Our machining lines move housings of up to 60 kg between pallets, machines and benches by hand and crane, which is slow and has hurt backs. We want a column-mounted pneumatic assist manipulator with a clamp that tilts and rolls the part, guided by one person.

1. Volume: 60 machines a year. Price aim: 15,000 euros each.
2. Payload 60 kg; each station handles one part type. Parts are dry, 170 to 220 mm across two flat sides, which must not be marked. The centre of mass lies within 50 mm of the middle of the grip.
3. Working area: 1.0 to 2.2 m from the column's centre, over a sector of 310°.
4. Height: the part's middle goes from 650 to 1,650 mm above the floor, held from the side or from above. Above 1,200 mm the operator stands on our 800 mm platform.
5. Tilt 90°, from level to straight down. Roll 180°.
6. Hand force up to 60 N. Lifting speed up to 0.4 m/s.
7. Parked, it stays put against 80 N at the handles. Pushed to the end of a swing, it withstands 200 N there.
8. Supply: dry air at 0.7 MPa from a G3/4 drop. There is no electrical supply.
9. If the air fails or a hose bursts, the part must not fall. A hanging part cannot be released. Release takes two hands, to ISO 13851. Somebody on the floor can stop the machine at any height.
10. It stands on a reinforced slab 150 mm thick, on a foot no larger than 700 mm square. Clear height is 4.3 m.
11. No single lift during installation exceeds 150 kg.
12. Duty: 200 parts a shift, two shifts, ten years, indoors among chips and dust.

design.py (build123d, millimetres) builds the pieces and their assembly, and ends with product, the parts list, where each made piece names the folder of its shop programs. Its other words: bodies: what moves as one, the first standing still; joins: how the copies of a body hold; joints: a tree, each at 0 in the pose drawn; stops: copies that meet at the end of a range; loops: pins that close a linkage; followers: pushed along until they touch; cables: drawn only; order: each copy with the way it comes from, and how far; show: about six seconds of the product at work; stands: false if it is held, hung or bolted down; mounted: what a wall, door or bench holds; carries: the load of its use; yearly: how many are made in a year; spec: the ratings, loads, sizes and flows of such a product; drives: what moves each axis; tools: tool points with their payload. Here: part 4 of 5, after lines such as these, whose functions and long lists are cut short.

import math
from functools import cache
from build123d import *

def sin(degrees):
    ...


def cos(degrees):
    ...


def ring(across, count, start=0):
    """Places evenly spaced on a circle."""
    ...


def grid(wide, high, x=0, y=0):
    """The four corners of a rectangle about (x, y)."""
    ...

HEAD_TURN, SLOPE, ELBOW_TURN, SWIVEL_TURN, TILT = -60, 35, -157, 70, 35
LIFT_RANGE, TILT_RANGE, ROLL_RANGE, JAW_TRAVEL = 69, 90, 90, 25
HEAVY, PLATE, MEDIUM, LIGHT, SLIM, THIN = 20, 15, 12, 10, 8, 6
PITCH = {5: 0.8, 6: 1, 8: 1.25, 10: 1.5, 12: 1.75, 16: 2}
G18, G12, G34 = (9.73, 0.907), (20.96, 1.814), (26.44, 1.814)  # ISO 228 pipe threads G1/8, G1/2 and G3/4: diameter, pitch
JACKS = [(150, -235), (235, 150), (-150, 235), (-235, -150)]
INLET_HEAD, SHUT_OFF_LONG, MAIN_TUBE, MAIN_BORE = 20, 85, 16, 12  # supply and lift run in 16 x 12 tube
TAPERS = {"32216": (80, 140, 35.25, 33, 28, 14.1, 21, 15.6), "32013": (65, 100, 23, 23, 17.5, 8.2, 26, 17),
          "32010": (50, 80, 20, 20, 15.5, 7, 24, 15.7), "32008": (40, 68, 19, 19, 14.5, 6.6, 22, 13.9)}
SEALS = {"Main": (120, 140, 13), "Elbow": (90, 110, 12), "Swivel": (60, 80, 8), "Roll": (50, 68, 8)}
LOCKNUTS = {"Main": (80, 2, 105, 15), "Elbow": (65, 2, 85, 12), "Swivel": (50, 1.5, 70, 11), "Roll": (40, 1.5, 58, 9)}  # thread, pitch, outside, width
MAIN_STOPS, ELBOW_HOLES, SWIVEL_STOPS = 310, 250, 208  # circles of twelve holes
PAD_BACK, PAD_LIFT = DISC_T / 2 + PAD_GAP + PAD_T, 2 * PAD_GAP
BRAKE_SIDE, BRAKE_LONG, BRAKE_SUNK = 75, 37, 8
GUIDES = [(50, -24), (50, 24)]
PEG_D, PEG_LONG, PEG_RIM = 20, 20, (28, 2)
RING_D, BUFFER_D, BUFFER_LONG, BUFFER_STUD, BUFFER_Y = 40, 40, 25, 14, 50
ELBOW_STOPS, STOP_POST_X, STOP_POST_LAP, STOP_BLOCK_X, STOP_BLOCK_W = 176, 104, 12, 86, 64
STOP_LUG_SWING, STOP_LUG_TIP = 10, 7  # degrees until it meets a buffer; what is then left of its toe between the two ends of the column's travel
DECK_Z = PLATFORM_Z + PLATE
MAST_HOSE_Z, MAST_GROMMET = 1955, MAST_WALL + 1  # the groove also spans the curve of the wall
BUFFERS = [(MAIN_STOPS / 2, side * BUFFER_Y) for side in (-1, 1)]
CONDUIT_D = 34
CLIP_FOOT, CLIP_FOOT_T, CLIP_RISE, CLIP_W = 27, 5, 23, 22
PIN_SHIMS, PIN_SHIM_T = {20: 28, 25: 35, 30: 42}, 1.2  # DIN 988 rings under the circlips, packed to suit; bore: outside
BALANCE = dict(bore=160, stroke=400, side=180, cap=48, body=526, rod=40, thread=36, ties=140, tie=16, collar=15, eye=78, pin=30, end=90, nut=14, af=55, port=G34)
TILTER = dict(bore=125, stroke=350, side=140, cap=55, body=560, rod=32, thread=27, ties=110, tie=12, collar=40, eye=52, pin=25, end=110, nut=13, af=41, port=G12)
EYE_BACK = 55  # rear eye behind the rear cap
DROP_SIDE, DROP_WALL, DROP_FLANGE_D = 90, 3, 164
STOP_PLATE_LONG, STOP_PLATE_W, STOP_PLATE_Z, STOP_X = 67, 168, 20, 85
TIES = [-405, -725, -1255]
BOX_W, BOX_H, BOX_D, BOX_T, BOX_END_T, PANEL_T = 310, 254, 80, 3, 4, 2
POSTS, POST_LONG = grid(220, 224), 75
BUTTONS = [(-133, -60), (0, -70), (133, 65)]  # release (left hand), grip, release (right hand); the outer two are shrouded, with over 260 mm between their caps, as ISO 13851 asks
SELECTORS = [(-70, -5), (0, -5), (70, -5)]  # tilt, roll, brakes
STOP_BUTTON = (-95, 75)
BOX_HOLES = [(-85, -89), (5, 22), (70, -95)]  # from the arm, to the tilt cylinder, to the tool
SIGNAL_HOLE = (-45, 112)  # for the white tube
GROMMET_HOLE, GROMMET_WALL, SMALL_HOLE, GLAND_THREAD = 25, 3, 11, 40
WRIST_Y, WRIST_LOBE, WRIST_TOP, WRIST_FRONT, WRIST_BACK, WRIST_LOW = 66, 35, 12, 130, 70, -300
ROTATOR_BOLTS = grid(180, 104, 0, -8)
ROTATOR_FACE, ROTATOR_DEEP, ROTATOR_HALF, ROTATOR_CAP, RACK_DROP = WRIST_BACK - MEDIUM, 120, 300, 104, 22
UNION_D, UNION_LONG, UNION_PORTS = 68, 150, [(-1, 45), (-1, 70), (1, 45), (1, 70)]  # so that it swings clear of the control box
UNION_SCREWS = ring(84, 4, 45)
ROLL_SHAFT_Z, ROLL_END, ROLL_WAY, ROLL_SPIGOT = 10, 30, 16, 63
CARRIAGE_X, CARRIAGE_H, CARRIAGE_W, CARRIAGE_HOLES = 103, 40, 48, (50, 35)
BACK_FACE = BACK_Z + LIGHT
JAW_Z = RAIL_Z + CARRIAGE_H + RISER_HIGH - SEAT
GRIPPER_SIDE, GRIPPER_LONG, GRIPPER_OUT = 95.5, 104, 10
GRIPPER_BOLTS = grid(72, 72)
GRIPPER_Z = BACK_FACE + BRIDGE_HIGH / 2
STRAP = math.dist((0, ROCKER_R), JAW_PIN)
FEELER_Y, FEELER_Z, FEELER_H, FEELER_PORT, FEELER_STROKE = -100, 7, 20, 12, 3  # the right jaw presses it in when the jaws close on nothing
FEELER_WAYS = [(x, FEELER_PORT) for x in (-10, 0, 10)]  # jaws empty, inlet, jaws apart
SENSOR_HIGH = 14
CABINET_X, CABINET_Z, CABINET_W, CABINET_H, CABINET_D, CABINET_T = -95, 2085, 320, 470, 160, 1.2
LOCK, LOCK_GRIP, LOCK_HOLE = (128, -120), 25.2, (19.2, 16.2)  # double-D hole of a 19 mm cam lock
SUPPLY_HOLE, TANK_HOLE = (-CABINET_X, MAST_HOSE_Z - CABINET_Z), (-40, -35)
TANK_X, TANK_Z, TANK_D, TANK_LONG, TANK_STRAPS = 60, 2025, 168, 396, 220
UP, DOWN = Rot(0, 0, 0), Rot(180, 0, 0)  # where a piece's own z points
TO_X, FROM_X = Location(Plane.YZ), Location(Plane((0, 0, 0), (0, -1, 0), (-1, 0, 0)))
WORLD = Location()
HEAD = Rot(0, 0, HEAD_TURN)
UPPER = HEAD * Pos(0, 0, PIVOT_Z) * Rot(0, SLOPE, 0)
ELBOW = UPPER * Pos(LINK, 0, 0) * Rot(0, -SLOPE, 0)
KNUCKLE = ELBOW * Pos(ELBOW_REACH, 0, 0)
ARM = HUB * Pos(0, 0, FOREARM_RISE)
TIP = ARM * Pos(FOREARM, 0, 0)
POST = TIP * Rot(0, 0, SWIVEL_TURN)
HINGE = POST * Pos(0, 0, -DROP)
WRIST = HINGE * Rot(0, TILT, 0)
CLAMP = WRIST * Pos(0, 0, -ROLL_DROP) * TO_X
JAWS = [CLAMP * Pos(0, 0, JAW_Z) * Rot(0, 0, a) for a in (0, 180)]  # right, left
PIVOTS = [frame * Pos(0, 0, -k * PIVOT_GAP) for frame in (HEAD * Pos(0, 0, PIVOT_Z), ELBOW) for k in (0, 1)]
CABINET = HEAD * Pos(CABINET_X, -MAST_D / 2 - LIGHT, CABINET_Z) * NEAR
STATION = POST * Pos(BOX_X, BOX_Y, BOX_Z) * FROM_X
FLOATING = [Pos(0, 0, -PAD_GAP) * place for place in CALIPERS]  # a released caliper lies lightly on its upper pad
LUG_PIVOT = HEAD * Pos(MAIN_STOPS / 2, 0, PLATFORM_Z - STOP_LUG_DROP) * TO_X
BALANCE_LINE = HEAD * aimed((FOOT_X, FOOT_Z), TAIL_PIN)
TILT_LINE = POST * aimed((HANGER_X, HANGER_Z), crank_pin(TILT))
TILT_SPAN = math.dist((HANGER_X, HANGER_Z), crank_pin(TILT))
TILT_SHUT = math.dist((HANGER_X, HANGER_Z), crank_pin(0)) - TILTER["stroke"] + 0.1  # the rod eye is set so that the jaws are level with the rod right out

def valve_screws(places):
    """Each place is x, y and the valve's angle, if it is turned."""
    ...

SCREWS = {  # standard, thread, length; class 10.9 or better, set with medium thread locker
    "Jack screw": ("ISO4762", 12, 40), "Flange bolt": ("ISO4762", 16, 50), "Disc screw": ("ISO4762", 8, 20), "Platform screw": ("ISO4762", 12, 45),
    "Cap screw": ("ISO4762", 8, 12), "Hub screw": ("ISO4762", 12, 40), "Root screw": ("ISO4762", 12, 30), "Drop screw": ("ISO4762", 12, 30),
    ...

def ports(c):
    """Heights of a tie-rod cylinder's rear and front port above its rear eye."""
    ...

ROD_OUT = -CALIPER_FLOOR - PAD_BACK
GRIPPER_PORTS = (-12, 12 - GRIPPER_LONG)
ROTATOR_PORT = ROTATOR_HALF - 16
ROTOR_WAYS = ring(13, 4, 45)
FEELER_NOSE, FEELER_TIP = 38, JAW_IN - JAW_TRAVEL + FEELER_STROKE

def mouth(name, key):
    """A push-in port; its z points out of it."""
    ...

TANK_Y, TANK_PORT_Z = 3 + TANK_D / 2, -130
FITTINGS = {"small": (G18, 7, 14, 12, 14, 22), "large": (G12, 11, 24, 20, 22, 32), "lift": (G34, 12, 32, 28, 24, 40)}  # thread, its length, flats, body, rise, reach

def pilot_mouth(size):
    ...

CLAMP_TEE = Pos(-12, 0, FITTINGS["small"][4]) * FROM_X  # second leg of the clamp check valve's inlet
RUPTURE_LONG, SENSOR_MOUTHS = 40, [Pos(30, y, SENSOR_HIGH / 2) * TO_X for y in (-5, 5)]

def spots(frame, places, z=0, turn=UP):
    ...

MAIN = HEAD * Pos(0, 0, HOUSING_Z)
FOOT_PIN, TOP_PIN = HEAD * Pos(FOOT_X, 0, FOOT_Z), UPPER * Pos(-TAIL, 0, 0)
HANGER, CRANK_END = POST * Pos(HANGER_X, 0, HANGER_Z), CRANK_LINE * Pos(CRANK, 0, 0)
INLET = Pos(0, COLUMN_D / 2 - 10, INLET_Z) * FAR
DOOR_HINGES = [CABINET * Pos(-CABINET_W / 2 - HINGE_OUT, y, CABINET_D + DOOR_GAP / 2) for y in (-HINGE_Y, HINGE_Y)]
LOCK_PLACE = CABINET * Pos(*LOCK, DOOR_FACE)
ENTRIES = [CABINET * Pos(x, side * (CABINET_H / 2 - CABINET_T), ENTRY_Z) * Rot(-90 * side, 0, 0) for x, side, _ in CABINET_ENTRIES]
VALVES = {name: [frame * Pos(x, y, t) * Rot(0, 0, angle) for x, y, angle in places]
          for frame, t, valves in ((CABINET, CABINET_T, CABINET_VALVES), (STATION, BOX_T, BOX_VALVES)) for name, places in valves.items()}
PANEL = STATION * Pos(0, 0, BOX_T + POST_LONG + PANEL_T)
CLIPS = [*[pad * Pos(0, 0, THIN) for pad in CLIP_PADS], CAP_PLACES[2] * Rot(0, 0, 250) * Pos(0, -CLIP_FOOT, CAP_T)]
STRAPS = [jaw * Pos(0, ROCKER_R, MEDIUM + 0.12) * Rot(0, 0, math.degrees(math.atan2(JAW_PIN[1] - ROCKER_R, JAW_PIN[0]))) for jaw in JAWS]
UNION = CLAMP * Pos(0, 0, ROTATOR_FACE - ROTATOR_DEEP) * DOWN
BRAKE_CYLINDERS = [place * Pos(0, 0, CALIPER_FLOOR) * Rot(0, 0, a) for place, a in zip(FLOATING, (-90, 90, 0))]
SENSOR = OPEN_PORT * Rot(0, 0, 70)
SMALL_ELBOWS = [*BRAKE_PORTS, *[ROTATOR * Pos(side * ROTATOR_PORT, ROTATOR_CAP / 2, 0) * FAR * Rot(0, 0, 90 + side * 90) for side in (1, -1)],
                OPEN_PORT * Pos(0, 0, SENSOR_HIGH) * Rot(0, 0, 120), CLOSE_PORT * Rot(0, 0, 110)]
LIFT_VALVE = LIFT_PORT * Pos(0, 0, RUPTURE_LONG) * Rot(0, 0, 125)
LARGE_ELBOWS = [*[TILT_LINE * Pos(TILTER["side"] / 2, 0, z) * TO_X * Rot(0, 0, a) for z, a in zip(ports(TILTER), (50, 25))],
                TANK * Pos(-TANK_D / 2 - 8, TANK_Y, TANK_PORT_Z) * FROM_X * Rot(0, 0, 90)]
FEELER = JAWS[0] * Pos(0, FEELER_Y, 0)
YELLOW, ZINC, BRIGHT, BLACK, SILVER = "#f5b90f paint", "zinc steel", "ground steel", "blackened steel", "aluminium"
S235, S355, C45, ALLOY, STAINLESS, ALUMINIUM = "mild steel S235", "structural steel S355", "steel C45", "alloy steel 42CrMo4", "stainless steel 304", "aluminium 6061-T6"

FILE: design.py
MADE = {
    (S235, YELLOW): """Base plate, Gusset, Inlet socket, Foot lug, Stop ear, Carrier bar, Brake block, Fork foot, Fork cheek, Fork rib, Fork roof, Fork web, Clip pad,
        Pivot cover, Elbow cheek, Elbow deck, Elbow end, Brake shelf, Root flange, Root rib, Nose side, Nose strip, Tip lid, Brake tongue, Stop block, Drop flange, Hanger lug,
        Stop plate, Stop rib, Collar front, Collar back, Collar bar, Bracket cross, Bracket leg, Bracket pad, Box end, Handle, Button panel, Wrist cheek, Crank, Wrist top,
        Wrist front, Rotator mount, Clamp back, Clamp tie, Clamp front, Clamp bridge, Jaw base, Jaw web, Jaw rib, Jaw cross, Jaw tip, Pull lug, Rocker, Strap""",
    (S355, YELLOW): """Column, Flange, Housing flange, Main housing, Platform, Mast foot, Stop lug, Mast, Link tube, Link boss, Tail plate, Elbow sleeve, Stop post, Elbow hub,
        Forearm, Tip block, Drop arm, Hinge boss, Control box, Roll sleeve""",
    (S235, ZINC): "Pivot cap, Tail spacer, Crank spacer, Push rod",
    (S355, ZINC): "Main disc, Elbow disc, Swivel disc",
    (C45, BLACK): "Roll shaft, Stop peg",
    (ALLOY, ZINC): "Cylinder pin, Hinge pin, Crank pin, Hanger pin, Lug pin",
    (ALLOY, BLACK): "Main spindle, Pivot pin, Elbow spindle, Swivel spindle, Rocker journal, Strap journal",
    (STAINLESS, "stainless steel"): "Cabinet, Door, Keeper, Guide post, Tongue post",
    (ALUMINIUM, SILVER): "Caliper, Riser, Lining backing",
    ("rubber NBR", "#d9d6cf plastic"): "Jaw lining",
}


def listed(text):
    return [name.strip() for name in text.split(",")]


def thread(d, pitch, start, end, male=False):
    return {"male": male, "d": d, "pitch": pitch, "from": list(start), "to": list(end)}


def tappings(places, d, start, end):
    return [thread(d, PITCH[d], (x, y, start), (x, y, end)) for x, y in places]


def unit(name, material, finish, grams, threads=()):
    return {"bought": name, "material": material, "finish": finish, "grams": grams, **({"threads": list(threads)} if threads else {})}


def cylinder_pieces(short, name, c, cap_finish, grams):
    half, pitch = c["side"] / 2, 2
    shoulder = -c["end"] - c["nut"]
    return {f"{short} caps": unit(name, "aluminium A380", cap_finish, grams[0], [thread(*c["port"], (half, 0, z), (half - 14, 0, z)) for z in ports(c)]),
            f"{short} barrel": unit(name, "aluminium 6063-T6", SILVER, grams[1]),
            f"{short} rod": unit(name, C45, "chrome", grams[2], [thread(c["thread"], pitch, (0, 0, shoulder), (0, 0, 42 - c["end"]), True)]),
            f"{short} nut": unit(f"rod nut M{c['thread']}x2", "steel", ZINC, grams[3], [thread(c["thread"], pitch, (0, 0, 0), (0, 0, c["nut"]))]),
            f"{short} eye": unit(f"rod eye M{c['thread']}x2 with a bronze bush for a {c['pin']} mm pin", "steel", ZINC, grams[4], [thread(c["thread"], pitch, (0, 0, -c["end"]), (0, 0, 46 - c["end"]))])}


def swivel_pieces(size, code, grams):
    bearing = "taper roller bearing {}, {} x {} x {}".format(code, *TAPERS[code][:3])
    d, pitch, _, wide = LOCKNUTS[size]
    return {f"{size} cup": unit(bearing, "bearing steel 100Cr6", BRIGHT, grams[0]), f"{size} cone": unit(bearing, "bearing steel 100Cr6", BRIGHT, grams[1]),
            f"{size} seal": unit("shaft seal {} x {} x {}".format(*SEALS[size]), "rubber NBR", "black rubber", grams[2]),
            f"{size} locknut": unit(f"self-locking shaft nut M{d}x{pitch} with locking insert", "steel", BLACK, grams[3], [thread(d, pitch, (0, 0, 0), (0, 0, wide))])}


def valve(name, grams):
    return unit(name, "aluminium A380", "light grey paint", grams, tappings(valve_screws([(0, 0)]), 5, 0, 11))


def operator(name, finish):
    return unit(name, "PA6", finish, 70, [thread(22, 1, (0, 0, 0), (0, 0, -14), True)])


def fitting(name, size, finish, grams, high=None):
    """high: where it offers the same port again."""
    (d, pitch), deep, *_ = FITTINGS[size]
    port_ = [thread(d, pitch, (0, 0, high), (0, 0, high - deep - 1))] if high else []
    return unit(name, "brass", finish, grams, [thread(d, pitch, (0, 0, 0), (0, 0, -deep), True), *port_])


DARK_SCREWS = listed("Root screw, Collar screw, Jack screw, Lid screw, Cap screw, Drop screw, Rocker screw, Strap screw, Flange bolt, Shelf screw, Tongue screw, Tilt stop, Post screw, Valve screw")
BRAKE_NAME = "compact air cylinder 63 x 5, single acting with spring return, 1870 N at 6 bar"
CLAMP_NAME = "compact air cylinder 80 x 50, double acting, 2830 N pull at 6 bar"
ROTATOR_NAME = "rack and pinion rotary air actuator, bore 80, 180 degrees, 90 N m at 6 bar, hollow pinion"
UNION_NAME, RAIL_NAME = "rotary union, four air passages, with a driver on its rotor", "profile rail guide 25, 365 long, with two long carriages"
HINGE_NAME, LOCK_NAME = "weld-on hinge 50, its pin grooved for a clip", "cam lock 19"
FEELER_NAME = "plunger valve 5/2, spring return, switches at 1.5 of 3 mm, 4 mm push-in ports"
PIVOT_NAME = "sealed spherical roller bearing BS2-2207-2RS, 35 x 72 x 28"
BOUGHT = {
    **{name: {"bought": f"{standard} M{d}x{long}", "finish": BLACK if name in DARK_SCREWS else ZINC} for name, (standard, d, long) in SCREWS.items()},
    "Flange nut": {"bought": "ISO4032 M16", "finish": BLACK}, "Stop nut": {"bought": "ISO4032 M10", "finish": BLACK}, "Jack nut": {"bought": "ISO4032 M12", "finish": BLACK},
    "Root washer": {"bought": "ISO7089 M12", "finish": BLACK}, "Door clip": {"bought": "DIN6799 4"},
    "Anchor": unit("wedge anchor M16 with nut and washer", "steel", ZINC, 135),
    **swivel_pieces("Main", "32216", (720, 1380, 90, 400)), **swivel_pieces("Elbow", "32013", (220, 410, 60, 200)),
    **swivel_pieces("Swivel", "32010", (130, 240, 30, 140)), **swivel_pieces("Roll", "32008", (90, 180, 22, 85)),
    "Pivot outer ring": unit(PIVOT_NAME, "bearing steel 100Cr6", BRIGHT, 330), "Pivot inner ring": unit(PIVOT_NAME, "bearing steel 100Cr6", BRIGHT, 190),
    "Shim": unit("shim rings DIN 988, 35 x 45, a pack of 2 mm", "steel", BRIGHT, 10), "Hinge shim": unit("shim rings DIN 988, 30 x 42, a pack of 2 mm", "steel", BRIGHT, 11),
    "Grease shield": unit("metal sealing ring for bearing 32013", "steel", ZINC, 18),
    "Brake pad": unit("round brake pad 30 x 12, moulded lining, friction 0.4 on steel", "brake lining", "#4a3a2c plastic", 17),
    "Guide bush": unit("wrapped composite bush 16 x 18 x 25", "steel", ZINC, 10),
    "Stop ring": unit("polyurethane spring 40 x 20 x 18, 90 Shore A", "TPU", "black rubber", 20),
    "Buffer": unit("polyurethane buffer 40 x 25, 90 Shore A, stud M8", "TPU", "black rubber", 55, [thread(8, PITCH[8], (0, 0, 0), (0, 0, -BUFFER_STUD), True)]),
    "Hinge bush": unit("flanged bronze bush 30 x 38 x 30", "phosphor bronze", "bronze", 120),
    "Large circlip": unit("external circlip DIN 471, 30 x 1.5", "spring steel", BLACK, 3) | {"flexible": True},
    "Small circlip": unit("external circlip DIN 471, 25 x 1.2", "spring steel", BLACK, 2) | {"flexible": True},
    "Lug circlip": unit("external circlip DIN 471, 20 x 1.2", "spring steel", BLACK, 1),
    **{name: unit(f"shim rings DIN 988, {bore} x {PIN_SHIMS[bore]}, a pack of {PIN_SHIM_T} mm", "steel", BRIGHT, grams)
       for name, bore, grams in (("Lug shim", 20, 3), ("Small pin shim", 25, 4), ("Large pin shim", 30, 6))},
    "Key": unit("parallel key DIN 6885 A 8 x 7 x 40", C45, BRIGHT, 17),
    "Grease nipple": unit("grease nipple DIN 71412 A, M6", "steel", ZINC, 3, [thread(6, 1, (0, 0, 0), (0, 0, -5.5), True)]),
    **cylinder_pieces("Balance", "low-friction tie-rod air cylinder 160 x 400, cushioned at both ends, ports G3/4, with rear eye, 11310 N pull at 6 bar", BALANCE, "black paint", (9800, 2700, 6700, 170, 1300)),
    **cylinder_pieces("Tilt", "cushioned tie-rod air cylinder 125 x 350, with a 50 mm stop tube and rear eye, 7360 N at 6 bar", TILTER, "#8c8f92 paint", (5600, 2200, 4500, 80, 900)),
    "Brake cylinder": unit(BRAKE_NAME, "aluminium 6063-T6", SILVER, 390, [thread(*G18, (BRAKE_SIDE / 2, 0, 11 - BRAKE_LONG), (BRAKE_SIDE / 2 - 8, 0, 11 - BRAKE_LONG))]),
    "Brake piston": unit(BRAKE_NAME, C45, "chrome", 170, tappings([(0, 0)], 6, ROD_OUT, ROD_OUT - 13)),
    "Clamp cylinder": unit(CLAMP_NAME, "aluminium 6063-T6", SILVER, 1450, tappings(GRIPPER_BOLTS, 10, 0, -20)
                           + [thread(*G18, (GRIPPER_SIDE / 2, 0, z), (GRIPPER_SIDE / 2 - 8, 0, z)) for z in GRIPPER_PORTS]),
    "Clamp piston": unit(CLAMP_NAME, C45, "chrome", 400, tappings([(0, 0)], 12, GRIPPER_OUT, GRIPPER_OUT - 22)),
    "Rotator": unit(ROTATOR_NAME, "aluminium 6063-T6", "#9b9da0 paint", 9500, tappings(ROTATOR_BOLTS, 10, 0, -18) + tappings(UNION_SCREWS, 6, -ROTATOR_DEEP, 12 - ROTATOR_DEEP)
                    + [thread(*G18, *[(side * ROTATOR_PORT, ROTATOR_CAP / 2 - RACK_DROP - deep, -ROTATOR_DEEP / 2 - 8) for deep in (0, 8)]) for side in (-1, 1)]),
    "Rotator pinion": unit(ROTATOR_NAME, C45, BRIGHT, 1200),
    "Union": unit(UNION_NAME, "aluminium 6061-T6", SILVER, 1200), "Union rotor": unit(UNION_NAME, STAINLESS, BRIGHT, 380),
    "Rail": unit(RAIL_NAME, "bearing steel 100Cr6", BRIGHT, 1170),
    "Carriage": unit(RAIL_NAME, "bearing steel 100Cr6", BRIGHT, 690, tappings(grid(*CARRIAGE_HOLES), 6, CARRIAGE_H, CARRIAGE_H - 9)),
    "Feeler valve": unit(FEELER_NAME, "aluminium A380", "dark grey paint", 100), "Feeler plunger": unit(FEELER_NAME, STAINLESS, BRIGHT, 10),
    "Filter regulator": valve("filter regulator G1/2, 40 micron, 5000 l/min, with gauge and drain", 520), "Non-return valve": valve("non-return valve G1/2, angled", 190),
    "Distributor": valve("distributor block G1/2, six outlets", 420), "Signal distributor": valve("distributor block M5, six outlets", 50),
    "Pilot regulator": valve("precision pressure regulator, 0.1 to 8 bar", 300),
    "Selecting valve": valve("air-piloted selector valve 3/2, two pilots, stays as set, the unload pilot dominant", 180),
    "Set-down valve": valve("air-piloted valve 2/2 G1/2, normally open, with a bypass throttle and a gauge port", 360),
    "Release valve": valve("adjustable pressure sequence valve 3/2, passes below its setting", 150),
    "Supply monitor": valve("adjustable pressure sequence valve 3/2, vents below its setting", 150), "Shuttle valve": valve("shuttle valve (OR), 4 mm push-in ports", 30),
    "Brake valve": valve("air-piloted valve 3/2, normally open, with a check valve on its inlet and a tee on its outlet", 210),
    "Valve island": valve("three air-piloted valves G1/8 on one base: 5/3 with exhausted centre, 5/3 with closed centre, 5/2 that stays as set", 560),
    "Booster relay": valve("pneumatic relay (volume booster) G1/2, 4000 l/min in and out", 820),
    "Push button": operator("push-button valve 3/2 for a 22 mm hole", "green plastic"), "Selector": operator("three-position selector valve 5/3, exhausted centre, for a 22 mm hole", "black plastic"),
    "Release button": operator("shrouded push-button valve 3/2 for a 22 mm hole", "black plastic"),
    "Stop button": operator("latching mushroom stop valve 3/2 for a 22 mm hole", "red plastic"),
    "Button nut": unit("panel nut M22x1", "PA6", "black plastic", 3, [thread(22, 1, (0, 0, 0), (0, 0, 5))]),
    "Post": unit("hexagon standoff M5 x 75", "steel", ZINC, 29, tappings([(0, 0)], 5, 0, 12) + tappings([(0, 0)], 5, POST_LONG, POST_LONG - 12)),
    "Receiver": unit("air receiver 7 l, 11 bar, with two straps", "steel", YELLOW, 5200, [
        thread(*G12, *[(x - TANK_D / 2 - 8, TANK_Y, TANK_PORT_Z) for x in (0, 13)]),
        thread(*G18, *[(0, TANK_Y, z - TANK_LONG / 2) for z in (0, 9)]), thread(*G18, *[(r * cos(52), TANK_Y + r * sin(52), 0) for r in (TANK_D / 2 + 10, TANK_D / 2 + 1)])]),
    "Safety valve": fitting("safety valve G1/8, 8 bar", "small", "brass", 25), "Silencer": fitting("silencer G3/4", "lift", "brass", 80),
    "Small elbow": fitting("push-in elbow G1/8 x 6", "small", "black plastic", 14), "Receiver elbow": fitting("push-in elbow G1/2 x 10", "large", "black plastic", 62),
    "Flow control": fitting("one-way flow control, elbow G1/8, push-in", "small", "black plastic", 22), "Drain cock": fitting("drain cock G1/8", "small", "brass", 15),
    "Blocking valve": fitting("pilot-operated check valve with flow control, elbow G1/2, push-in", "large", "black plastic", 110),
    "Clamp check valve": fitting("pilot-operated check valve with flow control, tee G1/8 x 4", "small", "black plastic", 30),
    "Grip sensor": fitting("pressure decay sensor G1/8, pneumatic, passes below 0.5 bar", "small", "black plastic", 40, SENSOR_HIGH),
    "Lift valve": fitting("air-piloted stop valve 2/2, normally closed, shuts both ways, elbow G3/4 x 16", "lift", "black plastic", 240),
    "Rupture valve": fitting("hose rupture valve G3/4, shuts above 1500 l/min out", "lift", "nickel", 170, RUPTURE_LONG),
    "Air inlet": fitting("adapter G3/4 with a 16 mm push-in tail", "lift", "nickel", 130, INLET_HEAD),
    "Shut-off valve": fitting("hand slide valve 3/2 G3/4, venting, with a coupler plug", "lift", "red plastic", 260),
    "Conduit clip": unit("conduit clip 34", "PA6", "black plastic", 16),
    "Cable tie": unit("cable tie 4.8 x 450, nylon, 220 N", "PA6", "black plastic", 3) | {"flexible": True},
    "Wrist tie": unit("cable tie 4.8 x 500, nylon, 220 N", "PA6", "black plastic", 3) | {"flexible": True},
    "Hinge leaf": unit(HINGE_NAME, STAINLESS, "stainless steel", 28), "Door leaf": unit(HINGE_NAME, STAINLESS, "stainless steel", 20),
    "Lock barrel": unit(LOCK_NAME, "zinc", "chrome", 22, [thread(19, 1, (0, 0, 0), (0, 0, -25), True)]), "Lock plug": unit(LOCK_NAME, "zinc", "chrome", 22, tappings([(0, 0)], 5, -LOCK_GRIP - 1.8, 7.2 - LOCK_GRIP)),
    "Lock tongue": unit("cam lock tongue 28", "steel", ZINC, 7),
    "Conduit gland": unit("conduit gland M40x1.5 for 34 mm conduit", "PA6", "black plastic", 22, [thread(GLAND_THREAD, 1.5, (0, 0, 0), (0, 0, -12), True)]),
    "Gland nut": unit("gland nut M40x1.5", "PA6", "black plastic", 8, [thread(GLAND_THREAD, 1.5, (0, 0, 0), (0, 0, 7))]),
    **{name: unit(f"rubber grommet for a 25 mm hole, 25 x 19, {t} mm panel", "rubber EPDM", "black rubber", 3)
       for name, t in (("Cabinet grommet", CABINET_T), ("Box grommet", BOX_T), ("Mast grommet", MAST_GROMMET))},
    **{name: unit(f"rubber grommet for an 11 mm hole, 11 x 5, {t} mm panel", "rubber EPDM", "black rubber", 1) for name, t in (("Pilot grommet", CABINET_T), ("Signal grommet", BOX_T))},
    "Lock nut": unit("cam lock nut M19x1", "steel", ZINC, 4, [thread(19, 1, (0, 0, 0), (0, 0, 3))]),
}
PIECES = {name: {"folder": name.lower().replace(" ", "_"), "material": material, "finish": finish}
          for (material, finish), names in MADE.items() for name in listed(names)} | BOUGHT
for name, places, d, thick in (("Base plate", JACKS, 12, PLATE), ("Stop plate", [(STOP_X, 0)], 10, LIGHT), ("Platform", BUFFERS, 8, PLATE), ("Stop peg", [(0, 0)], 12, PEG_LONG)):
    PIECES[name]["threads"] = tappings(places, d, 0, thick)


def copies(text):
    """'Column, Gusset 1-4, Flange 2' as a list of copies; a name that starts with @ is a group."""
    names = []
    for item in listed(text):
        name, _, numbers = item.rpartition(" ") if item[-1].isdigit() else (item, "", "1")
        first, _, last = numbers.partition("-")
        names += [item] if item[0] == "@" else [f"{name}-{k}" for k in range(int(first), int(last or first) + 1)]
    return names


def point(frame, x=0, y=0, z=0):
    return [round(v, 4) for v in (frame * Pos(x, y, z)).position]


def way(frame, axis):
    """One of a frame's axes, such as '-y'."""
    step = Pos(*[int(axis[0] + "1") * (name == axis[1]) for name in "xyz"])
    return [round(v, 7) for v in (frame * step).position - frame.position]


def floating(k):
    """What floats in brake k."""
    return f"Caliper {k}, Guide bush {2 * k - 1}-{2 * k}, Brake cylinder {k}, Brake screw {4 * k - 3}-{4 * k}, Brake pad {k + 3}, Pad screw {k + 3}, Small elbow {k}"


def jaw(k):
    two = f"{2 * k - 1}-{2 * k}"
    return f"""Jaw base {k}, Jaw web {k}, Jaw rib {two}, Jaw cross {k}, Jaw tip {k}, Lining backing {k}, Jaw lining {k}, Lining screw {6 * k - 5}-{6 * k}, Jaw screw {8 * k - 7}-{8 * k},
        Carriage {two}, Riser {two}, Strap journal {k + 2}, Strap screw {k + 2}"""


BRAKES = {"column": "head", "elbow": "elbow", "swivel": "forearm"}
CABINET_VALVE_COPIES = """Filter regulator, Non-return valve, Distributor, Pilot regulator 1-2, Selecting valve, Booster relay, Set-down valve, Release valve, Supply monitor,
    Brake valve"""
BODIES = {
    "frame": "Base plate, Column",
    "head": f"""Main spindle, Main cone 1-2, Main locknut, Mast foot, Platform, Platform screw 1-12, Mast, Flange, Flange bolt 9-16, Flange nut 9-16, Foot lug 1-2,
        Stop ear 1-2, Lug pin, Lug shim, Lug circlip, Buffer 1-2, Carrier bar 1-4, Fork foot, Fork cheek 1-2, Fork rib 1-2, Fork roof, Fork web, Pivot inner ring 1-4, Shim 1-4, Pivot pin 1-2,
        Pivot cap 1-4, Cap screw 1-16, Cylinder pin 1, Large pin shim 1, Large circlip 1, Guide post 1-2, Brake block, Platform brake screw 1-2, Cabinet, Carrier screw 1-4, Keeper, Hinge leaf 1-2,
        Door clip 1-2, {CABINET_VALVE_COPIES}, Valve screw 1-22, Receiver, Tank screw 1-4, Safety valve, Drain cock, Receiver elbow,
        Conduit gland, Gland nut, Cabinet grommet 1-4, Pilot grommet, Mast grommet, Conduit clip 7, Clip screw 7""",
    "stop lug": "Stop lug",
    "upper link": """Link tube 1, Clip pad 1-3, Link boss 1, Link boss 3, Tail plate 1-2, Pivot outer ring 1-2, Pivot outer ring 5-6, Cylinder pin 2, Large pin shim 2, Large circlip 2,
        Tail spacer 1-2, Conduit clip 1-3, Clip screw 1-3""",
    "lower link": "Link tube 2, Link boss 2, Link boss 4, Pivot outer ring 3-4, Pivot outer ring 7-8",
    "balance barrel": "Balance caps, Balance barrel, Silencer, Rupture valve, Lift valve",
    "balance rod": "Balance rod, Balance nut, Balance eye",
    "elbow": """Elbow cheek 1-2, Elbow deck 1-2, Elbow end 1-2, Elbow sleeve, Brake shelf, Stop post, Elbow cup 1-2, Elbow seal, Pivot inner ring 5-8, Shim 5-8, Pivot pin 3-4,
        Pivot cap 5-6, Pivot cover 1-2, Cap screw 17-30, Guide post 3-4, Shelf screw 1-2""",
    "forearm": """Forearm, Clip pad 4-6, Elbow spindle, Elbow cone 1-2, Grease shield, Elbow locknut, Elbow disc, Elbow hub, Hub screw 1-6, Stop peg 2, Stop ring 1, Elbow stop screw,
        Root flange, Root screw 1-6, Root washer 1-6, Nose side 1-2, Nose strip, Root rib 1-4, Tip block, Brake tongue, Stop block, Tip lid, Lid screw 1-4, Swivel cup 1-2, Swivel seal,
        Tongue post 1-2, Tongue screw 1-2, Conduit clip 4-6, Clip screw 4-6""",
    "drop arm": """Drop arm, Swivel spindle, Swivel cone 1-2, Swivel locknut, Swivel disc, Stop peg 3, Stop ring 2, Stop screw 2, Stop nut, Drop flange, Drop screw 1-4, Hinge boss,
        Hinge bush 1-2, Hanger lug 1-2, Stop plate, Stop rib 1-2, Tilt stop, Hanger pin, Small pin shim 1, Small circlip 1, Collar front, Collar back, Collar bar 1-2, Collar screw 1-4, Bracket cross,
        Bracket leg, Bracket pad, Control box, Box end 1-2, Handle 1-2, Handle screw 1-4, Post 1-4, Post screw 1-8, Button panel, Push button, Release button 1-2, Selector 1-3,
        Stop button, Button nut 1-7, Valve island, Signal distributor, Shuttle valve, Valve screw 23-28, Box grommet 1-3, Signal grommet, Cable tie 1-3""",
    "tilt barrel": "Tilt caps, Tilt barrel, Blocking valve 1-2",
    "tilt rod": "Tilt rod, Tilt nut, Tilt eye",
    "wrist": """Wrist cheek 1-2, Crank 1-2, Wrist top, Wrist front, Rotator mount, Roll sleeve, Roll cup 1-2, Roll seal, Rotator, Rotator screw 1-4, Union, Union screw 1-4,
        Hinge pin, Hinge shim 1-2, Large pin shim 3, Large circlip 3, Crank pin, Small pin shim 2, Small circlip 2, Crank spacer 1-2, Flow control 1-2, Wrist tie""",
    "clamp": """Clamp back, Roll shaft, Roll cone 1-2, Roll locknut, Key, Rotator pinion, Union rotor, Roll screw 1-6, Clamp tie 1-2, Clamp front, Clamp bridge, Rail 1-2,
        Rail screw 1-12, Front screw 1-7, Clamp cylinder, Gripper screw 1-4, Flow control 3, Clamp check valve, Grip sensor, Rocker journal, Rocker screw, Feeler valve, Feeler screw 1-2""",
    "feeler": "Feeler plunger",
    "right jaw": jaw(1),
    "left jaw": jaw(2) + ", Pull lug, Pull screw, Push rod, Clamp piston",
    "rocker": "Rocker, Strap journal 1-2, Strap screw 1-2",
    "right strap": "Strap 1",
    "left strap": "Strap 2",
    **{f"{axis} caliper": floating(k) for k, axis in enumerate(BRAKES, 1)},
    **{f"{axis} brake": f"Brake piston {k}, Brake pad {k}, Pad screw {k}" for k, axis in enumerate(BRAKES, 1)},
    "door": "Door, Door leaf 1-2, Lock barrel, Lock nut",
    "lock": "Lock plug, Lock tongue, Lock screw",
}

# MAG fillet welds; TIG on the stainless cabinet
WELDS = """Base plate: Column, Gusset 1-4; Column: Gusset 1-4, Housing flange 2, Inlet socket; Main housing: Housing flange 1; Platform: Mast, Foot lug 1-2, Stop ear 1-2;
    Mast: Mast foot, Flange, Carrier bar 1-4, Foot lug 1-2; Fork foot: Fork cheek 1-2, Fork rib 1-2, Fork web; Fork cheek 1: Fork rib 1, Fork roof, Fork web; Fork cheek 2: Fork rib 2, Fork roof, Fork web;
    Link tube 1: Clip pad 1-3, Link boss 1, Link boss 3, Tail plate 1-2; Link boss 1: Tail plate 1-2; Link tube 2: Link boss 2, Link boss 4;
    Elbow cheek 1-2: Elbow deck 1-2, Elbow end 1-2; Elbow sleeve: Elbow deck 1-2; Elbow end 2: Brake shelf; Stop post: Brake shelf, Elbow deck 2;
    Root flange: Forearm, Root rib 1-4, Nose side 1-2, Nose strip; Forearm: Clip pad 4-6, Root rib 3-4, Nose side 1-2, Nose strip, Tip block; Nose strip: Nose side 1-2;
    Nose side 1: Root rib 1; Nose side 2: Root rib 2; Brake tongue: Tip block, Stop block; Drop arm: Drop flange, Hinge boss, Hanger lug 1-2, Stop plate, Stop rib 1-2;
    Collar back: Collar bar 1-2, Bracket cross; Bracket leg: Bracket cross, Bracket pad; Control box: Bracket pad, Box end 1-2;
    Wrist cheek 1: Crank 1; Wrist cheek 2: Crank 2; Wrist cheek 1-2: Wrist top, Wrist front, Rotator mount; Roll sleeve: Wrist front, Rotator mount;
    Clamp back: Clamp tie 1-2, Clamp bridge; Stop plate: Stop rib 1-2;
    Jaw web 1: Jaw base 1, Jaw rib 1-2, Jaw cross 1, Jaw tip 1; Jaw base 1: Jaw rib 1-2; Jaw web 2: Jaw base 2, Jaw rib 3-4, Jaw cross 2, Jaw tip 2; Jaw base 2: Jaw rib 3-4, Pull lug;
    Cabinet: Keeper, Hinge leaf 1-2; Door: Door leaf 1-2"""
PRESSED = """Main housing: Main cup 1-2, Main seal; Main spindle: Main cone 2; Elbow sleeve: Elbow cup 1-2, Elbow seal; Elbow spindle: Elbow cone 2;
    Tip block: Swivel cup 1-2, Swivel seal; Swivel spindle: Swivel cone 1; Roll sleeve: Roll cup 1-2, Roll seal; Roll shaft: Roll cone 2; Hinge boss: Hinge bush 1-2;
    Link boss 1: Pivot outer ring 1-2; Link boss 2: Pivot outer ring 3-4; Link boss 3: Pivot outer ring 5-6; Link boss 4: Pivot outer ring 7-8;
    Caliper 1: Guide bush 1-2; Caliper 2: Guide bush 3-4; Caliper 3: Guide bush 5-6"""
SNAPPED = """Cylinder pin 1: Large circlip 1; Cylinder pin 2: Large circlip 2; Hinge pin: Large circlip 3; Hanger pin: Small circlip 1; Crank pin: Small circlip 2;
    Lug pin: Lug circlip; Hinge leaf 1: Door clip 1; Hinge leaf 2: Door clip 2"""
GLUED = "Lining backing 1: Jaw lining 1; Lining backing 2: Jaw lining 2"
TIED = "Drop arm: Cable tie 1-3; Wrist cheek 1-2: Wrist tie"


def joins(how, text):
    return [[a, b, how] for line in text.split(";") for firsts, seconds in [line.split(":")] for a in copies(firsts) for b in copies(seconds)]


def joint(name, kind, on, moves, frame, axis, span=None, **more):
    return {"name": name, "type": kind, "on": on, "moves": moves, "at": point(frame), "axis": way(frame, axis), **({"range": list(span)} if span else {}), **more}


def loop(first, second, frame, axis):
    return {"between": [first, second], "at": point(frame), "axis": way(frame, axis)}


def stop(name, at, text):
    return {"joint": name, "at": at, "between": copies(text)}


def swing(stops, half, peg=PEG_D):
    """How far a disc turns each way until its peg meets a face that lies half off the centre line."""
    return 180 - math.degrees(math.asin((half + peg / 2) / (stops / 2)))


COLUMN_SWING, ELBOW_SWING, SWIVEL_SWING = swing(MAIN_STOPS, STOP_LUG_TIP / 2), swing(ELBOW_STOPS, HEAVY / 2, RING_D), swing(SWIVEL_STOPS, STOP_BLOCK_W / 2, RING_D)
ELBOW_RANGE, SWIVEL_RANGE = (-ELBOW_SWING - ELBOW_TURN, ELBOW_SWING - ELBOW_TURN), (-SWIVEL_SWING - SWIVEL_TURN, SWIVEL_SWING - SWIVEL_TURN)
TILT_OUT = TILT_SPAN - TILT_SHUT
DOOR_RANGE = 207
JOINTS = [
    joint("column", "hinge", "frame", "head", MAIN, "+z", (-COLUMN_SWING, COLUMN_SWING)),
    joint("stop lug", "hinge", "head", "stop lug", LUG_PIVOT, "+z", (-STOP_LUG_SWING, STOP_LUG_SWING)),
    joint("lift", "hinge", "head", "upper link", PIVOTS[0], "-y", (0, LIFT_RANGE)),
    joint("lower pivot", "hinge", "head", "lower link", PIVOTS[1], "-y"),
    joint("elbow pivot", "hinge", "upper link", "elbow", PIVOTS[2], "+y"),
    joint("balance pivot", "hinge", "head", "balance barrel", FOOT_PIN, "+y"),
    joint("balance stroke", "slide", "balance barrel", "balance rod", BALANCE_LINE * Pos(0, 0, EYE_BACK + BALANCE["body"]), "-z", (-1, BALANCE["stroke"] - 1)),
    joint("elbow", "hinge", "elbow", "forearm", KNUCKLE, "+z", ELBOW_RANGE, after={"swivel": -SWIVEL_TURN}),
    joint("swivel", "hinge", "forearm", "drop arm", TIP, "+z", SWIVEL_RANGE, after={"elbow": 60}),
    joint("tilt", "hinge", "drop arm", "wrist", HINGE, "+y", (-TILT, TILT_RANGE - TILT)),
    joint("tilt pivot", "hinge", "drop arm", "tilt barrel", HANGER, "+y"),
    joint("tilt stroke", "slide", "tilt barrel", "tilt rod", TILT_LINE * Pos(0, 0, EYE_BACK + TILTER["body"]), "+z", (-TILT_OUT, TILTER["stroke"] - TILT_OUT)),
    joint("roll", "hinge", "wrist", "clamp", CLAMP * Pos(0, 0, WRIST_FRONT), "+z", (-ROLL_RANGE, ROLL_RANGE)),
    joint("grip", "slide", "clamp", "left jaw", JAWS[1] * Pos(CARRIAGE_X, 0, GRIPPER_Z - JAW_Z), "-x", (-JAW_TRAVEL, JAW_TRAVEL)),
    joint("right jaw", "slide", "clamp", "right jaw", JAWS[0] * Pos(CARRIAGE_X, 0, GRIPPER_Z - JAW_Z), "-x", (-JAW_TRAVEL, JAW_TRAVEL)),
    joint("rocker", "hinge", "clamp", "rocker", JAWS[0], "+z"),
    joint("right strap", "hinge", "rocker", "right strap", STRAPS[0], "+z"),
    joint("left strap", "hinge", "rocker", "left strap", STRAPS[1], "+z"),
    joint("feeler", "slide", "clamp", "feeler", FEELER * Pos(FEELER_NOSE, 0, FEELER_Z), "-x", (0, FEELER_STROKE)),
    *[joint(f"{axis} caliper", "slide", on, f"{axis} caliper", Pos((place * Pos(GUIDES[0][0], 0, 0)).position), "+z", (0, PAD_LIFT), holds_by="load")
      for (axis, on), place in zip(BRAKES.items(), FLOATING)],  # the piston's reaction lifts the column's caliper, and it falls back
    joint("column brake", "slide", "column caliper", "column brake", BRAKE_CYLINDERS[0], "+z", (0, PAD_LIFT), after={"column caliper": PAD_LIFT}),
    *[joint(f"{axis} brake", "slide", f"{axis} caliper", f"{axis} brake", place, "+z", (0, PAD_LIFT)) for axis, place in zip(("elbow", "swivel"), BRAKE_CYLINDERS[1:])],
    joint("door", "hinge", "head", "door", DOOR_HINGES[0], "-y", (0, DOOR_RANGE), after={"lock": 90}),
    joint("lock", "hinge", "door", "lock", LOCK_PLACE, "+z", (0, 90)),
]
LOOPS = [loop("lower link", "elbow", PIVOTS[3], "+y"), loop("balance rod", "upper link", TOP_PIN, "+y"), loop("tilt rod", "wrist", CRANK_END, "+y"),
         *[loop(f"{side} strap", f"{side} jaw", place * Pos(STRAP, 0, 0), "+z") for side, place in zip(("right", "left"), STRAPS)]]
FOLLOWERS = [{"joint": "stop lug", "between": copies("Stop lug, Stop peg 1"), "pushed": True}, {"joint": "feeler", "between": copies("Feeler plunger, Jaw base 1"), "toward": -1}]
ENDS = [*[stop("column", at, "Stop lug, Stop peg 1") for at in (-COLUMN_SWING, COLUMN_SWING)], *[stop("elbow", at, "Stop ring 1, Stop post") for at in ELBOW_RANGE],
        *[stop("swivel", at, "Stop ring 2, Stop block") for at in SWIVEL_RANGE],
        stop("stop lug", -STOP_LUG_SWING, "Stop lug, Buffer 1"), stop("stop lug", STOP_LUG_SWING, "Stop lug, Buffer 2"),
        *[stop(f"{axis} caliper", at, f"Brake pad {pad}, {disc}") for axis, disc, pads in (("column", "Main disc", (1, 4)), ("elbow", "Elbow disc", (5, 2)), ("swivel", "Swivel disc", (6, 3)))
          for at, pad in zip((0, PAD_LIFT), pads)],
        stop("tilt", -TILT, "Wrist top, Tilt stop")]  # the piston's own end takes the cylinder's force, and the screw only the play

# Column, elbow and swivel are pushed by hand and parked by their brakes; the lift only balances, and the hand leads it; no controller places any axis
# Rated at 6 bar, peak at 7; the lift with its links level, where the load asks most, the tilt on its shortest lever
DRIVES = [{"joint": "lift", "by": copies("Balance barrel, Balance rod"), "rated": 3950, "peak": 4600, "speed": 20},
          {"joint": "tilt", "by": copies("Tilt barrel, Tilt rod"), "rated": 1050, "peak": 1220, "speed": 20},
          {"joint": "roll", "by": copies("Rotator, Rotator pinion"), "rated": 90, "peak": 105, "speed": 45},
          {"joint": "grip", "by": copies("Clamp cylinder, Clamp piston"), "rated": 2830, "peak": 3300, "speed": 50},
          *[{"joint": f"{axis} brake", "by": copies(f"Brake cylinder {k}, Brake piston {k}"), "rated": 1800, "peak": 2100, "speed": 20} for k, axis in enumerate(BRAKES, 1)]]


def held(body, frame, axis, *place):
    """Where a hose is held along an axis: a port, a clip or a hole."""
    return body, frame * Pos(*place, *[0] * (3 - len(place))), way(frame, axis)


def via(body, frame, *places):
    return [(body, frame * Pos(*place), None) for place in places]


def hose(d, *stations, finish="black rubber"):
    """Between the places where it is held, it heads from its last point to its next."""
    at = [frame.position for _, frame, _ in stations]
    through = []
    for k, (body, frame, heading) in enumerate(stations):
        if not heading:
            legs = [b - a for a, b in zip(at[max(k - 1, 0):k + 1], at[max(k, 1):k + 2])]
            heading = [round(v, 4) for v in sum((leg / leg.length**2 for leg in legs), Vector()).normalized()]
        through.append([body, point(frame), heading])
    return {"d": d, "finish": finish, "through": through}


def port(name, key, k=1):
    return VALVES[name][k - 1] * mouth(name, key)


def tail(place, k):
    """A port in the back of a hand valve, its z pointing out: 0 is the inlet, 1 and 2 are outlets."""
    return PANEL * Pos(*place, -42) * Pos(*ring(11, 3, 90)[k]) * DOWN


def tube(d, body, start, goal, frame=None, *places):
    """From one port to another on the same body."""
    return hose(d, held(body, start, "+z"), *via(body, frame, *places), held(body, goal, "-z"))


def fitting_mouth(place, size):
    *_, rise, reach = FITTINGS[size]
    return place * Pos(reach, 0, rise) * TO_X


def pilot(body, place, size, *places):
    """The pilot of a check or stop valve, out of the sleeve that ends at it."""
    return hose(4, held(body, fitting_mouth(place, size), "-z", 4, 0, 25), *via(body, place, *places), held(body, place * pilot_mouth(size), "-z"))


SMALL_MOUTHS, LARGE_MOUTHS = [fitting_mouth(place, "small") for place in SMALL_ELBOWS], [fitting_mouth(place, "large") for place in LARGE_ELBOWS]
UNION_MOUTHS = [UNION * Pos(side * UNION_D / 2, 0, z) for side, z in UNION_PORTS]
IN_CLIPS = [place * Pos(0, 0, CLIP_RISE) for place in CLIPS]
IN_TIES = [POST * Pos(0, -DROP_SIDE / 2 - CONDUIT_D / 2 - 1, z) for z in TIES]
IN_BOX = spots(STATION, BOX_HOLES)
GLAND_WAYS = spots(ENTRIES[0], [(0, 0), *ring(22, 7)], -12, DOWN)
ARM_WAYS, TILT_WAYS, TOOL_WAYS = (spots(hole, ways) for hole, ways in zip(IN_BOX, ([(0, 0), *ring(13.4, 5, 30)], ring(9, 2), ring(12.4, 6))))
CONDUIT_END = IN_TIES[1] * Pos(0, 0, -250)
IN_SHAFT = [[held("clamp", UNION, "-z", x, -y, -25), *[held("clamp", CLAMP, "+z", u, v, z) for z in (ROLL_SHAFT_Z, BACK_FACE - 4)]]
            for (x, y), (u, v) in zip(ROTOR_WAYS, ring(9, 4, 45))]
FEELER_MOUTHS = spots(FEELER, FEELER_WAYS, 0, DOWN)

# Supply: dry air at 7 bar, regulated to 6.5; 120 Nl/min on average and 900 while lifting, by a hand slide valve on the column. There is no electric part and no board.
#   power air    inlet, tube through the main spindle, filter regulator, non-return valve, distributor and 7 l receiver
#   run air      taken off before the non-return valve, through the supply monitor (6 bar) and the stop button; it feeds the hand valves and holds the lift valve open.
#                Stop button, slide valve or a failing supply vent it: the lift is shut in both ways, tilt and roll stand, the brakes close and the jaws stay as they are
#   lift         regulators for empty (4.25 bar) and loaded (5.5 bar, set for the mass of the one part that is handled), selecting valve, booster relay, set-down valve,
#                lift valve and rupture valve on the rod side of the balance cylinder; the line loses 0.16 bar at full speed. A burst line shuts the rupture valve
#   brakes       the brake selector's signal shuts the brake valve; without it the valve feeds all three brake cylinders, and its check valve keeps their air in
#   tilt, roll   a selector each pilots a 5/3 valve of the island; two cross-piloted check valves on the tilt cylinder, flow controls on the rotator
#   grip         the grip button sets the island's 5/2 valve; a check valve on the clamp cylinder keeps the closing air in until the opening line pilots it
#   'held'       closing air passes the feeler valve while the jaws are apart, and the grip sensor once the opening side has fallen under 0.5 bar: the jaws then stand
#                on a part with their full force, wherever it lies in them. It sets the selecting valve to loaded, where it stays if the signal is lost
#   'unload'     both release buttons in series, or the feeler valve when the jaws have closed on nothing. It sets the selecting valve to empty and throttles the lift line,
#                so that a hanging load only sinks and keeps the cylinder at 5.5 bar; let go, 'held' sets it back
#   'open'       'unload' passes the release valve only under 4.4 bar in the lift line: when the part rests on something, but as yet also at the lift's lower end
#                and after a hose burst, which must still be blocked; it alone resets the 5/2 valve
# Black hoses beyond the cabinet are sleeves; the tubes in them, and the tees where a line branches off, are left out
CABLES = [
    # supply, up the column and through the main spindle
    hose(MAIN_TUBE, held("frame", INLET, "-z", 0, 0, -12), *via("frame", WORLD, (0, 17, 1279)), held("frame", MAIN, "+z"), held("head", HEAD, "+z", 0, 0, DECK_Z),
         *via("head", HEAD, (0, -14, 1873), (0, -64, 1939)), held("head", CABINET, "+z", *SUPPLY_HOLE, -LIGHT), *via("head", CABINET, (89, -130, 17), (71, -130, 37)), held("head", port("Filter regulator", "in"), "-z")),
    # filter regulator, non-return valve, distributor and receiver
    tube(MAIN_TUBE, "head", port("Filter regulator", "out"), port("Non-return valve", "in")),
    tube(MAIN_TUBE, "head", port("Non-return valve", "out"), port("Distributor", "in")),
    hose(10, held("head", port("Distributor", "receiver"), "+z"), *via("head", CABINET, (-97, -65, 103), (-57, -46, 112), (-36, -36, 94)),
         held("head", CABINET, "-z", *TANK_HOLE, 2), *via("head", HEAD, (-127, -32, 2041), (-86, 110, 1997)), held("head", LARGE_MOUTHS[2], "-z")),
    # empty and loaded pressure, through the selecting valve to the relay
    tube(6, "head", port("Distributor", "empty"), port("Pilot regulator", "in")),
    tube(6, "head", port("Distributor", "loaded"), port("Pilot regulator", "in", 2), CABINET, (-60, -68, 110), (13, -121, 89), (23, -123, 74)),
    tube(6, "head", port("Pilot regulator", "out"), port("Selecting valve", "empty")),
    tube(6, "head", port("Pilot regulator", "out", 2), port("Selecting valve", "loaded")),
    tube(6, "head", port("Selecting valve", "out"), port("Booster relay", "pilot")),
    # lift line: relay, set-down valve, and out to the lift valve on the rod side of the balance cylinder
    tube(MAIN_TUBE, "head", port("Distributor", "relay"), port("Booster relay", "in"), CABINET, (-97, 94, 48), (-61, 116, 48), (-35, 118, 48)),

    tube(MAIN_TUBE, "head", port("Booster relay", "out"), port("Set-down valve", "in")),
    hose(MAIN_TUBE, held("head", port("Set-down valve", "out"), "+z"), held("head", ENTRIES[1], "+z"), *via("head", HEAD, (17, -169, 2427), (9, -123, 2522), (-20, -111, 2539), (-131, -77, 2505)),
         held("balance barrel", fitting_mouth(LIFT_VALVE, "lift"), "-z")),
    # brake valve: supply, column brake
    tube(6, "head", port("Distributor", "brakes"), port("Brake valve", "in"), CABINET, (-110, 52, 97), (-110, 87, 99)),
    tube(6, "head", port("Brake valve", "column"), ENTRIES[2] * DOWN, CABINET, (-127, 50, 85), (-122, -60, 77), (-69, -168, 61)),
    hose(14, held("head", ENTRIES[2], "+z"), *via("head", HEAD, (-157, -177, 1728), (-282, -120, 1712), (-285, -81, 1739)), held("column caliper", SMALL_MOUTHS[0], "-z")),
    # into the conduit: power air, brake line, and air for the stop button through the supply monitor
    tube(8, "head", port("Distributor", "tool"), GLAND_WAYS[0], CABINET, (-64, 134, 88), (-56, 161, 71)),
    tube(6, "head", port("Brake valve", "arm"), GLAND_WAYS[4], CABINET, (-48, 175, 35)),
    tube(4, "head", port("Filter regulator", "control"), port("Supply monitor", "in"), CABINET, (74, -108, 93)),
    tube(4, "head", port("Supply monitor", "out"), GLAND_WAYS[1], CABINET, (116, 39, 46), (88, 124, 71)),
    # out of it: run air to the lift valve, the brake signal, 'held', and 'unload' to set-down valve, release valve and selecting valve
    hose(4, held("head", GLAND_WAYS[3], "+z"), *via("head", CABINET, (-36, 201, 38), (-11, 196, 42)), held("head", ENTRIES[3], "+z"), *via("head", HEAD, (-85, -167, 2332)),
         held("balance barrel", LIFT_VALVE * pilot_mouth("lift"), "-z")),
    tube(4, "head", GLAND_WAYS[5], port("Brake valve", "pilot")),
    tube(4, "head", GLAND_WAYS[6], port("Selecting valve", "load"), CABINET, (-13, 144, 65), (43, 74, 70), (95, 44, 56)),
    tube(4, "head", GLAND_WAYS[2], port("Set-down valve", "pilot")),
    tube(4, "head", port("Set-down valve", "on"), port("Release valve", "in"), CABINET, (108, 173, 23)),
    tube(4, "head", port("Release valve", "on"), port("Selecting valve", "unload"), CABINET, (114, 72, 29)),
    # the release valve senses the balance cylinder's pressure, and sends 'open' back into the conduit
    tube(4, "head", port("Set-down valve", "sense"), port("Release valve", "sense"), CABINET, (132, 160, 33)),
    tube(4, "head", port("Release valve", "out"), GLAND_WAYS[7], CABINET, (39, 169, 73)),
    # conduit, from the cabinet to the drop arm
    hose(CONDUIT_D, held("head", ENTRIES[0], "+z", 0, 0, -12), *via("head", HEAD, (-125, -160, 2415), (-70, -140, 2500)), held("head", IN_CLIPS[6], "-x"),
         *via("head", HEAD, (30, -180, 2675), (125, -320, 2600), (250, -330, 2515), (355, -280, 2565)), *via("upper link", UPPER, (300, -140, 160), (295, -60, 135)),
         held("upper link", IN_CLIPS[0], "+x"), *via("upper link", UPPER, (595, 0, 75)), held("upper link", IN_CLIPS[1], "+x"), held("upper link", IN_CLIPS[2], "+x"),
         *via("elbow", ELBOW, (-95, -55, 130), (-80, -65, 45), (-120, -125, -70), (-215, -145, -100), (-310, -150, -15), (-265, -130, 115)),
         *via("forearm", ARM, (340, -105, 65), (190, -205, 85), (80, -100, 75)), held("forearm", IN_CLIPS[3], "-x"), *via("forearm", ARM, (395, 0, 85)),
         held("forearm", IN_CLIPS[4], "-x"), held("forearm", IN_CLIPS[5], "-x"), *via("forearm", ARM, (965, -70, 55), (925, -185, -20), (840, -155, -160)),
         *via("drop arm", POST, (-155, 140, -290), (30, 160, -370), (125, 100, -320), (65, -50, -300)), held("drop arm", IN_TIES[0], "-z"),
         held("drop arm", IN_TIES[1], "-z"), held("drop arm", CONDUIT_END, "-z")),
    # elbow brake, which leaves the conduit at its last clip on the link
    hose(14, held("upper link", IN_CLIPS[2], "+x", -90, -24, -10), *via("upper link", UPPER, (1140, -54, 38), (1214, -50, -46), (1300, -22, -76)),
         *via("elbow", ELBOW, (-7, -2, -84), (99, 2, -152), (229, 34, -162), (318, 110, -134), (372, 206, -1), (422, 120, 79)), held("elbow caliper", SMALL_MOUTHS[1], "-z")),
    # swivel brake, which leaves the conduit at its last clip on the forearm
    hose(14, held("forearm", IN_CLIPS[5], "-x", 70, 0, 24), *via("forearm", ARM, (894, 2, 121), (1066, 8, 121), (1249, 54, 32), (1296, 93, -83)),
         held("swivel caliper", SMALL_MOUTHS[2], "-z")),
    # control box, to and from the conduit
    hose(18, held("drop arm", CONDUIT_END, "-z", 0, -7, 0),
         *via("drop arm", POST, (18, -124, -1108), (-28, -124, -1210), (-106, -10, -1224), (-160, 92, -1190), (-240, 172, -1174)), held("drop arm", IN_BOX[0], "+z")),
    # 'open', from the conduit to the island
    hose(4, held("drop arm", CONDUIT_END, "+z", 20, -8, 40), *via("drop arm", POST, (52, -60, -911), (85, -38, -1005), (73, 49, -1032), (-62, 109, -1032), (-233, 131, -1018)),
         held("drop arm", STATION, "+z", *SIGNAL_HOLE), *via("drop arm", STATION, (-42, 106, 35)), held("drop arm", port("Valve island", "open pilot"), "-z"), finish="#e8e4dc plastic"),
    # tool lines, from the control box through the lowest tie
    hose(18, held("drop arm", IN_BOX[2], "-z"), *via("drop arm", POST, (-270, -2, -1204), (-200, -86, -1110), (-80, -92, -1074), (-12, -84, -1136), (0, -76, -1204)),
         held("drop arm", IN_TIES[2], "-z", 0, -6, -10)),
    # tilt cylinder; each check valve is piloted by the other port's line
    hose(18, held("drop arm", IN_BOX[1], "-z"), *via("drop arm", POST, (-301, 96, -1091), (-273, 89, -1047), (-274, 81, -1023)), held("tilt barrel", LARGE_MOUTHS[1], "-z")),
    hose(14, held("tilt barrel", LARGE_MOUTHS[0], "+z"), *via("tilt barrel", POST, (-294, 50, -568), (-304, 50, -800), (-318, 56, -960)),
         *via("drop arm", POST, (-312, 72, -1036))),
    *[pilot("tilt barrel", place, "large", (41, 13, 21), (28, 30, 20), (13, 34, 18)) for place in LARGE_ELBOWS[:2]],
    # rotator
    hose(14, *via("drop arm", POST, (6, -66, -1262), (34, -132, -1358), (82, -164, -1434), (66, -124, -1532)), *via("wrist", CLAMP, (-166, 46, 30)),
         held("wrist", SMALL_MOUTHS[4], "-z")),
    hose(14, *via("drop arm", POST, (-8, -66, -1262), (-14, -118, -1340)),
         *via("wrist", WRIST, (-6, -90, -122), (-14, 42, -132), (52, 80, -110), (156, 104, -172), (132, 146, -238), (80, 174, -234), (20, 204, -200)),
         held("wrist", SMALL_MOUTHS[3], "-z")),
    # rotary union: close, open, 'held' and 'jaws empty'
    hose(12, *via("drop arm", POST, (2, -70, -1262), (2, -158, -1356), (36, -210, -1432), (-14, -244, -1532)), *via("wrist", CLAMP, (-202, 64, -106)),
         held("wrist", UNION_MOUTHS[0], "+x"), finish="#2f6fc0 plastic"),
    hose(12, *via("drop arm", POST, (-10, -70, -1262), (-22, -140, -1344), (-90, -200, -1410)), *via("wrist", CLAMP, (-150, 20, -134)),
         held("wrist", UNION_MOUTHS[1], "+x"), finish="#2f6fc0 plastic"),
    hose(14, held("wrist", UNION_MOUTHS[2], "+x"),
         *via("wrist", CLAMP, (112, 32, -114), (164, 38, -122), (218, -10, -118), (170, -106, -102), (-48, -70, -110), (-134, 0, -150)),
         *via("drop arm", POST, (-146, -120, -1348), (-8, -68, -1262))),
    hose(6, held("wrist", UNION_MOUTHS[3], "+x"), *via("wrist", CLAMP, (80, 17, -124), (112, 32, -114))),
    # through the roll shaft: close, open, 'held' from the grip sensor, and 'jaws empty' from the feeler valve
    hose(4, *IN_SHAFT[2], *via("clamp", CLAMP, (-4, -9, 229)), held("clamp", SMALL_MOUTHS[6], "-z")),
    hose(4, *IN_SHAFT[3], *via("clamp", CLAMP, (2, -42, 246)), held("clamp", SMALL_MOUTHS[5], "-z")),
    hose(4, *IN_SHAFT[1], *via("clamp", CLAMP, (-1, -19, 260), (8, -50, 285)), held("clamp", SENSOR * SENSOR_MOUTHS[0], "-z")),
    hose(4, *IN_SHAFT[0], *via("clamp", CLAMP, (-3, -41, 270)), held("clamp", FEELER_MOUTHS[0], "-z")),
    # the closing line feeds the feeler valve, and that the grip sensor; the opening line pilots the check valve
    tube(4, "clamp", SMALL_ELBOWS[6] * CLAMP_TEE, FEELER_MOUTHS[1], CLAMP, (59, -72, 287), (47, -86, 300), (30, -90, 304)),
    tube(4, "clamp", FEELER_MOUTHS[2], SENSOR * SENSOR_MOUTHS[1], CLAMP, (68, -57, 280)),
    hose(4, *via("clamp", CLAMP, (1, -39, 244), (5, -56, 227), (35, -66, 227)), held("clamp", SMALL_ELBOWS[6] * pilot_mouth("small"), "-z")),
    # in the control box: power air to the island, and on to tilt cylinder, rotator and clamp
    tube(8, "drop arm", ARM_WAYS[0], port("Valve island", "in"), STATION, (-61, -57, 48), (-52, -19, 58), (-65, 52, 47)),
    tube(8, "drop arm", port("Valve island", "raise"), TILT_WAYS[1], STATION, (0, 31, 27)),
    tube(8, "drop arm", port("Valve island", "lower"), TILT_WAYS[0], STATION, (11, 31, 27)),
    tube(6, "drop arm", port("Valve island", "left"), TOOL_WAYS[3], STATION, (30, 21, 42), (36, -14, 42)),
    tube(6, "drop arm", port("Valve island", "right"), TOOL_WAYS[4], STATION, (59, -62, 40), (63, -80, 34)),
    tube(6, "drop arm", port("Valve island", "close"), TOOL_WAYS[2], STATION, (53, 0, 39)),
    tube(6, "drop arm", port("Valve island", "open"), TOOL_WAYS[1], STATION, (55, -8, 49), (71, -71, 31)),
    # run air: stop button, signal distributor, hand valves, and back to the lift valve
    tube(4, "drop arm", ARM_WAYS[3], tail(STOP_BUTTON, 0), STATION, (-100, -73, 33), (-135, 16, 39), (-131, 49, 23), (-109, 72, 18)),
    tube(4, "drop arm", tail(STOP_BUTTON, 1), port("Signal distributor", "in"), STATION, (-109, 66, 19)),
    tube(4, "drop arm", port("Signal distributor", "run"), ARM_WAYS[2], STATION, (-123, -6, 20)),
    tube(4, "drop arm", port("Signal distributor", "release"), tail(BUTTONS[0], 0)),
    tube(4, "drop arm", port("Signal distributor", "grip"), tail(BUTTONS[1], 0), STATION, (-70, -31, 11)),
    tube(4, "drop arm", port("Signal distributor", "tilt"), tail(SELECTORS[0], 0), STATION, (-94, -2, 14)),
    tube(4, "drop arm", port("Signal distributor", "roll"), tail(SELECTORS[1], 0), STATION, (-41, -8, 12)),
    tube(4, "drop arm", port("Signal distributor", "brakes"), tail(SELECTORS[2], 0), STATION, (-50, 29, 11), (19, 12, 20), (50, 5, 17)),
    # signals: tilt, roll, grip, brakes and 'held'
    tube(4, "drop arm", tail(SELECTORS[0], 1), port("Valve island", "raise pilot"), STATION, (-71, -4, 23)),
    tube(4, "drop arm", tail(SELECTORS[0], 2), port("Valve island", "lower pilot"), STATION, (-55, 43, 14)),
    tube(4, "drop arm", tail(SELECTORS[1], 1), port("Valve island", "left pilot"), STATION, (25, 34, 12)),
    tube(4, "drop arm", tail(SELECTORS[1], 2), port("Valve island", "right pilot"), STATION, (27, 21, 12)),
    tube(4, "drop arm", tail(BUTTONS[1], 2), port("Valve island", "close pilot"), STATION, (11, -63, 17), (34, 5, 11)),
    tube(4, "drop arm", tail(SELECTORS[2], 1), ARM_WAYS[1], STATION, (-1, -34, 16), (-13, -42, 21), (-61, -73, 32)),
    tube(4, "drop arm", TOOL_WAYS[5], ARM_WAYS[4], STATION, (72, -104, 18), (12, -104, 35)),
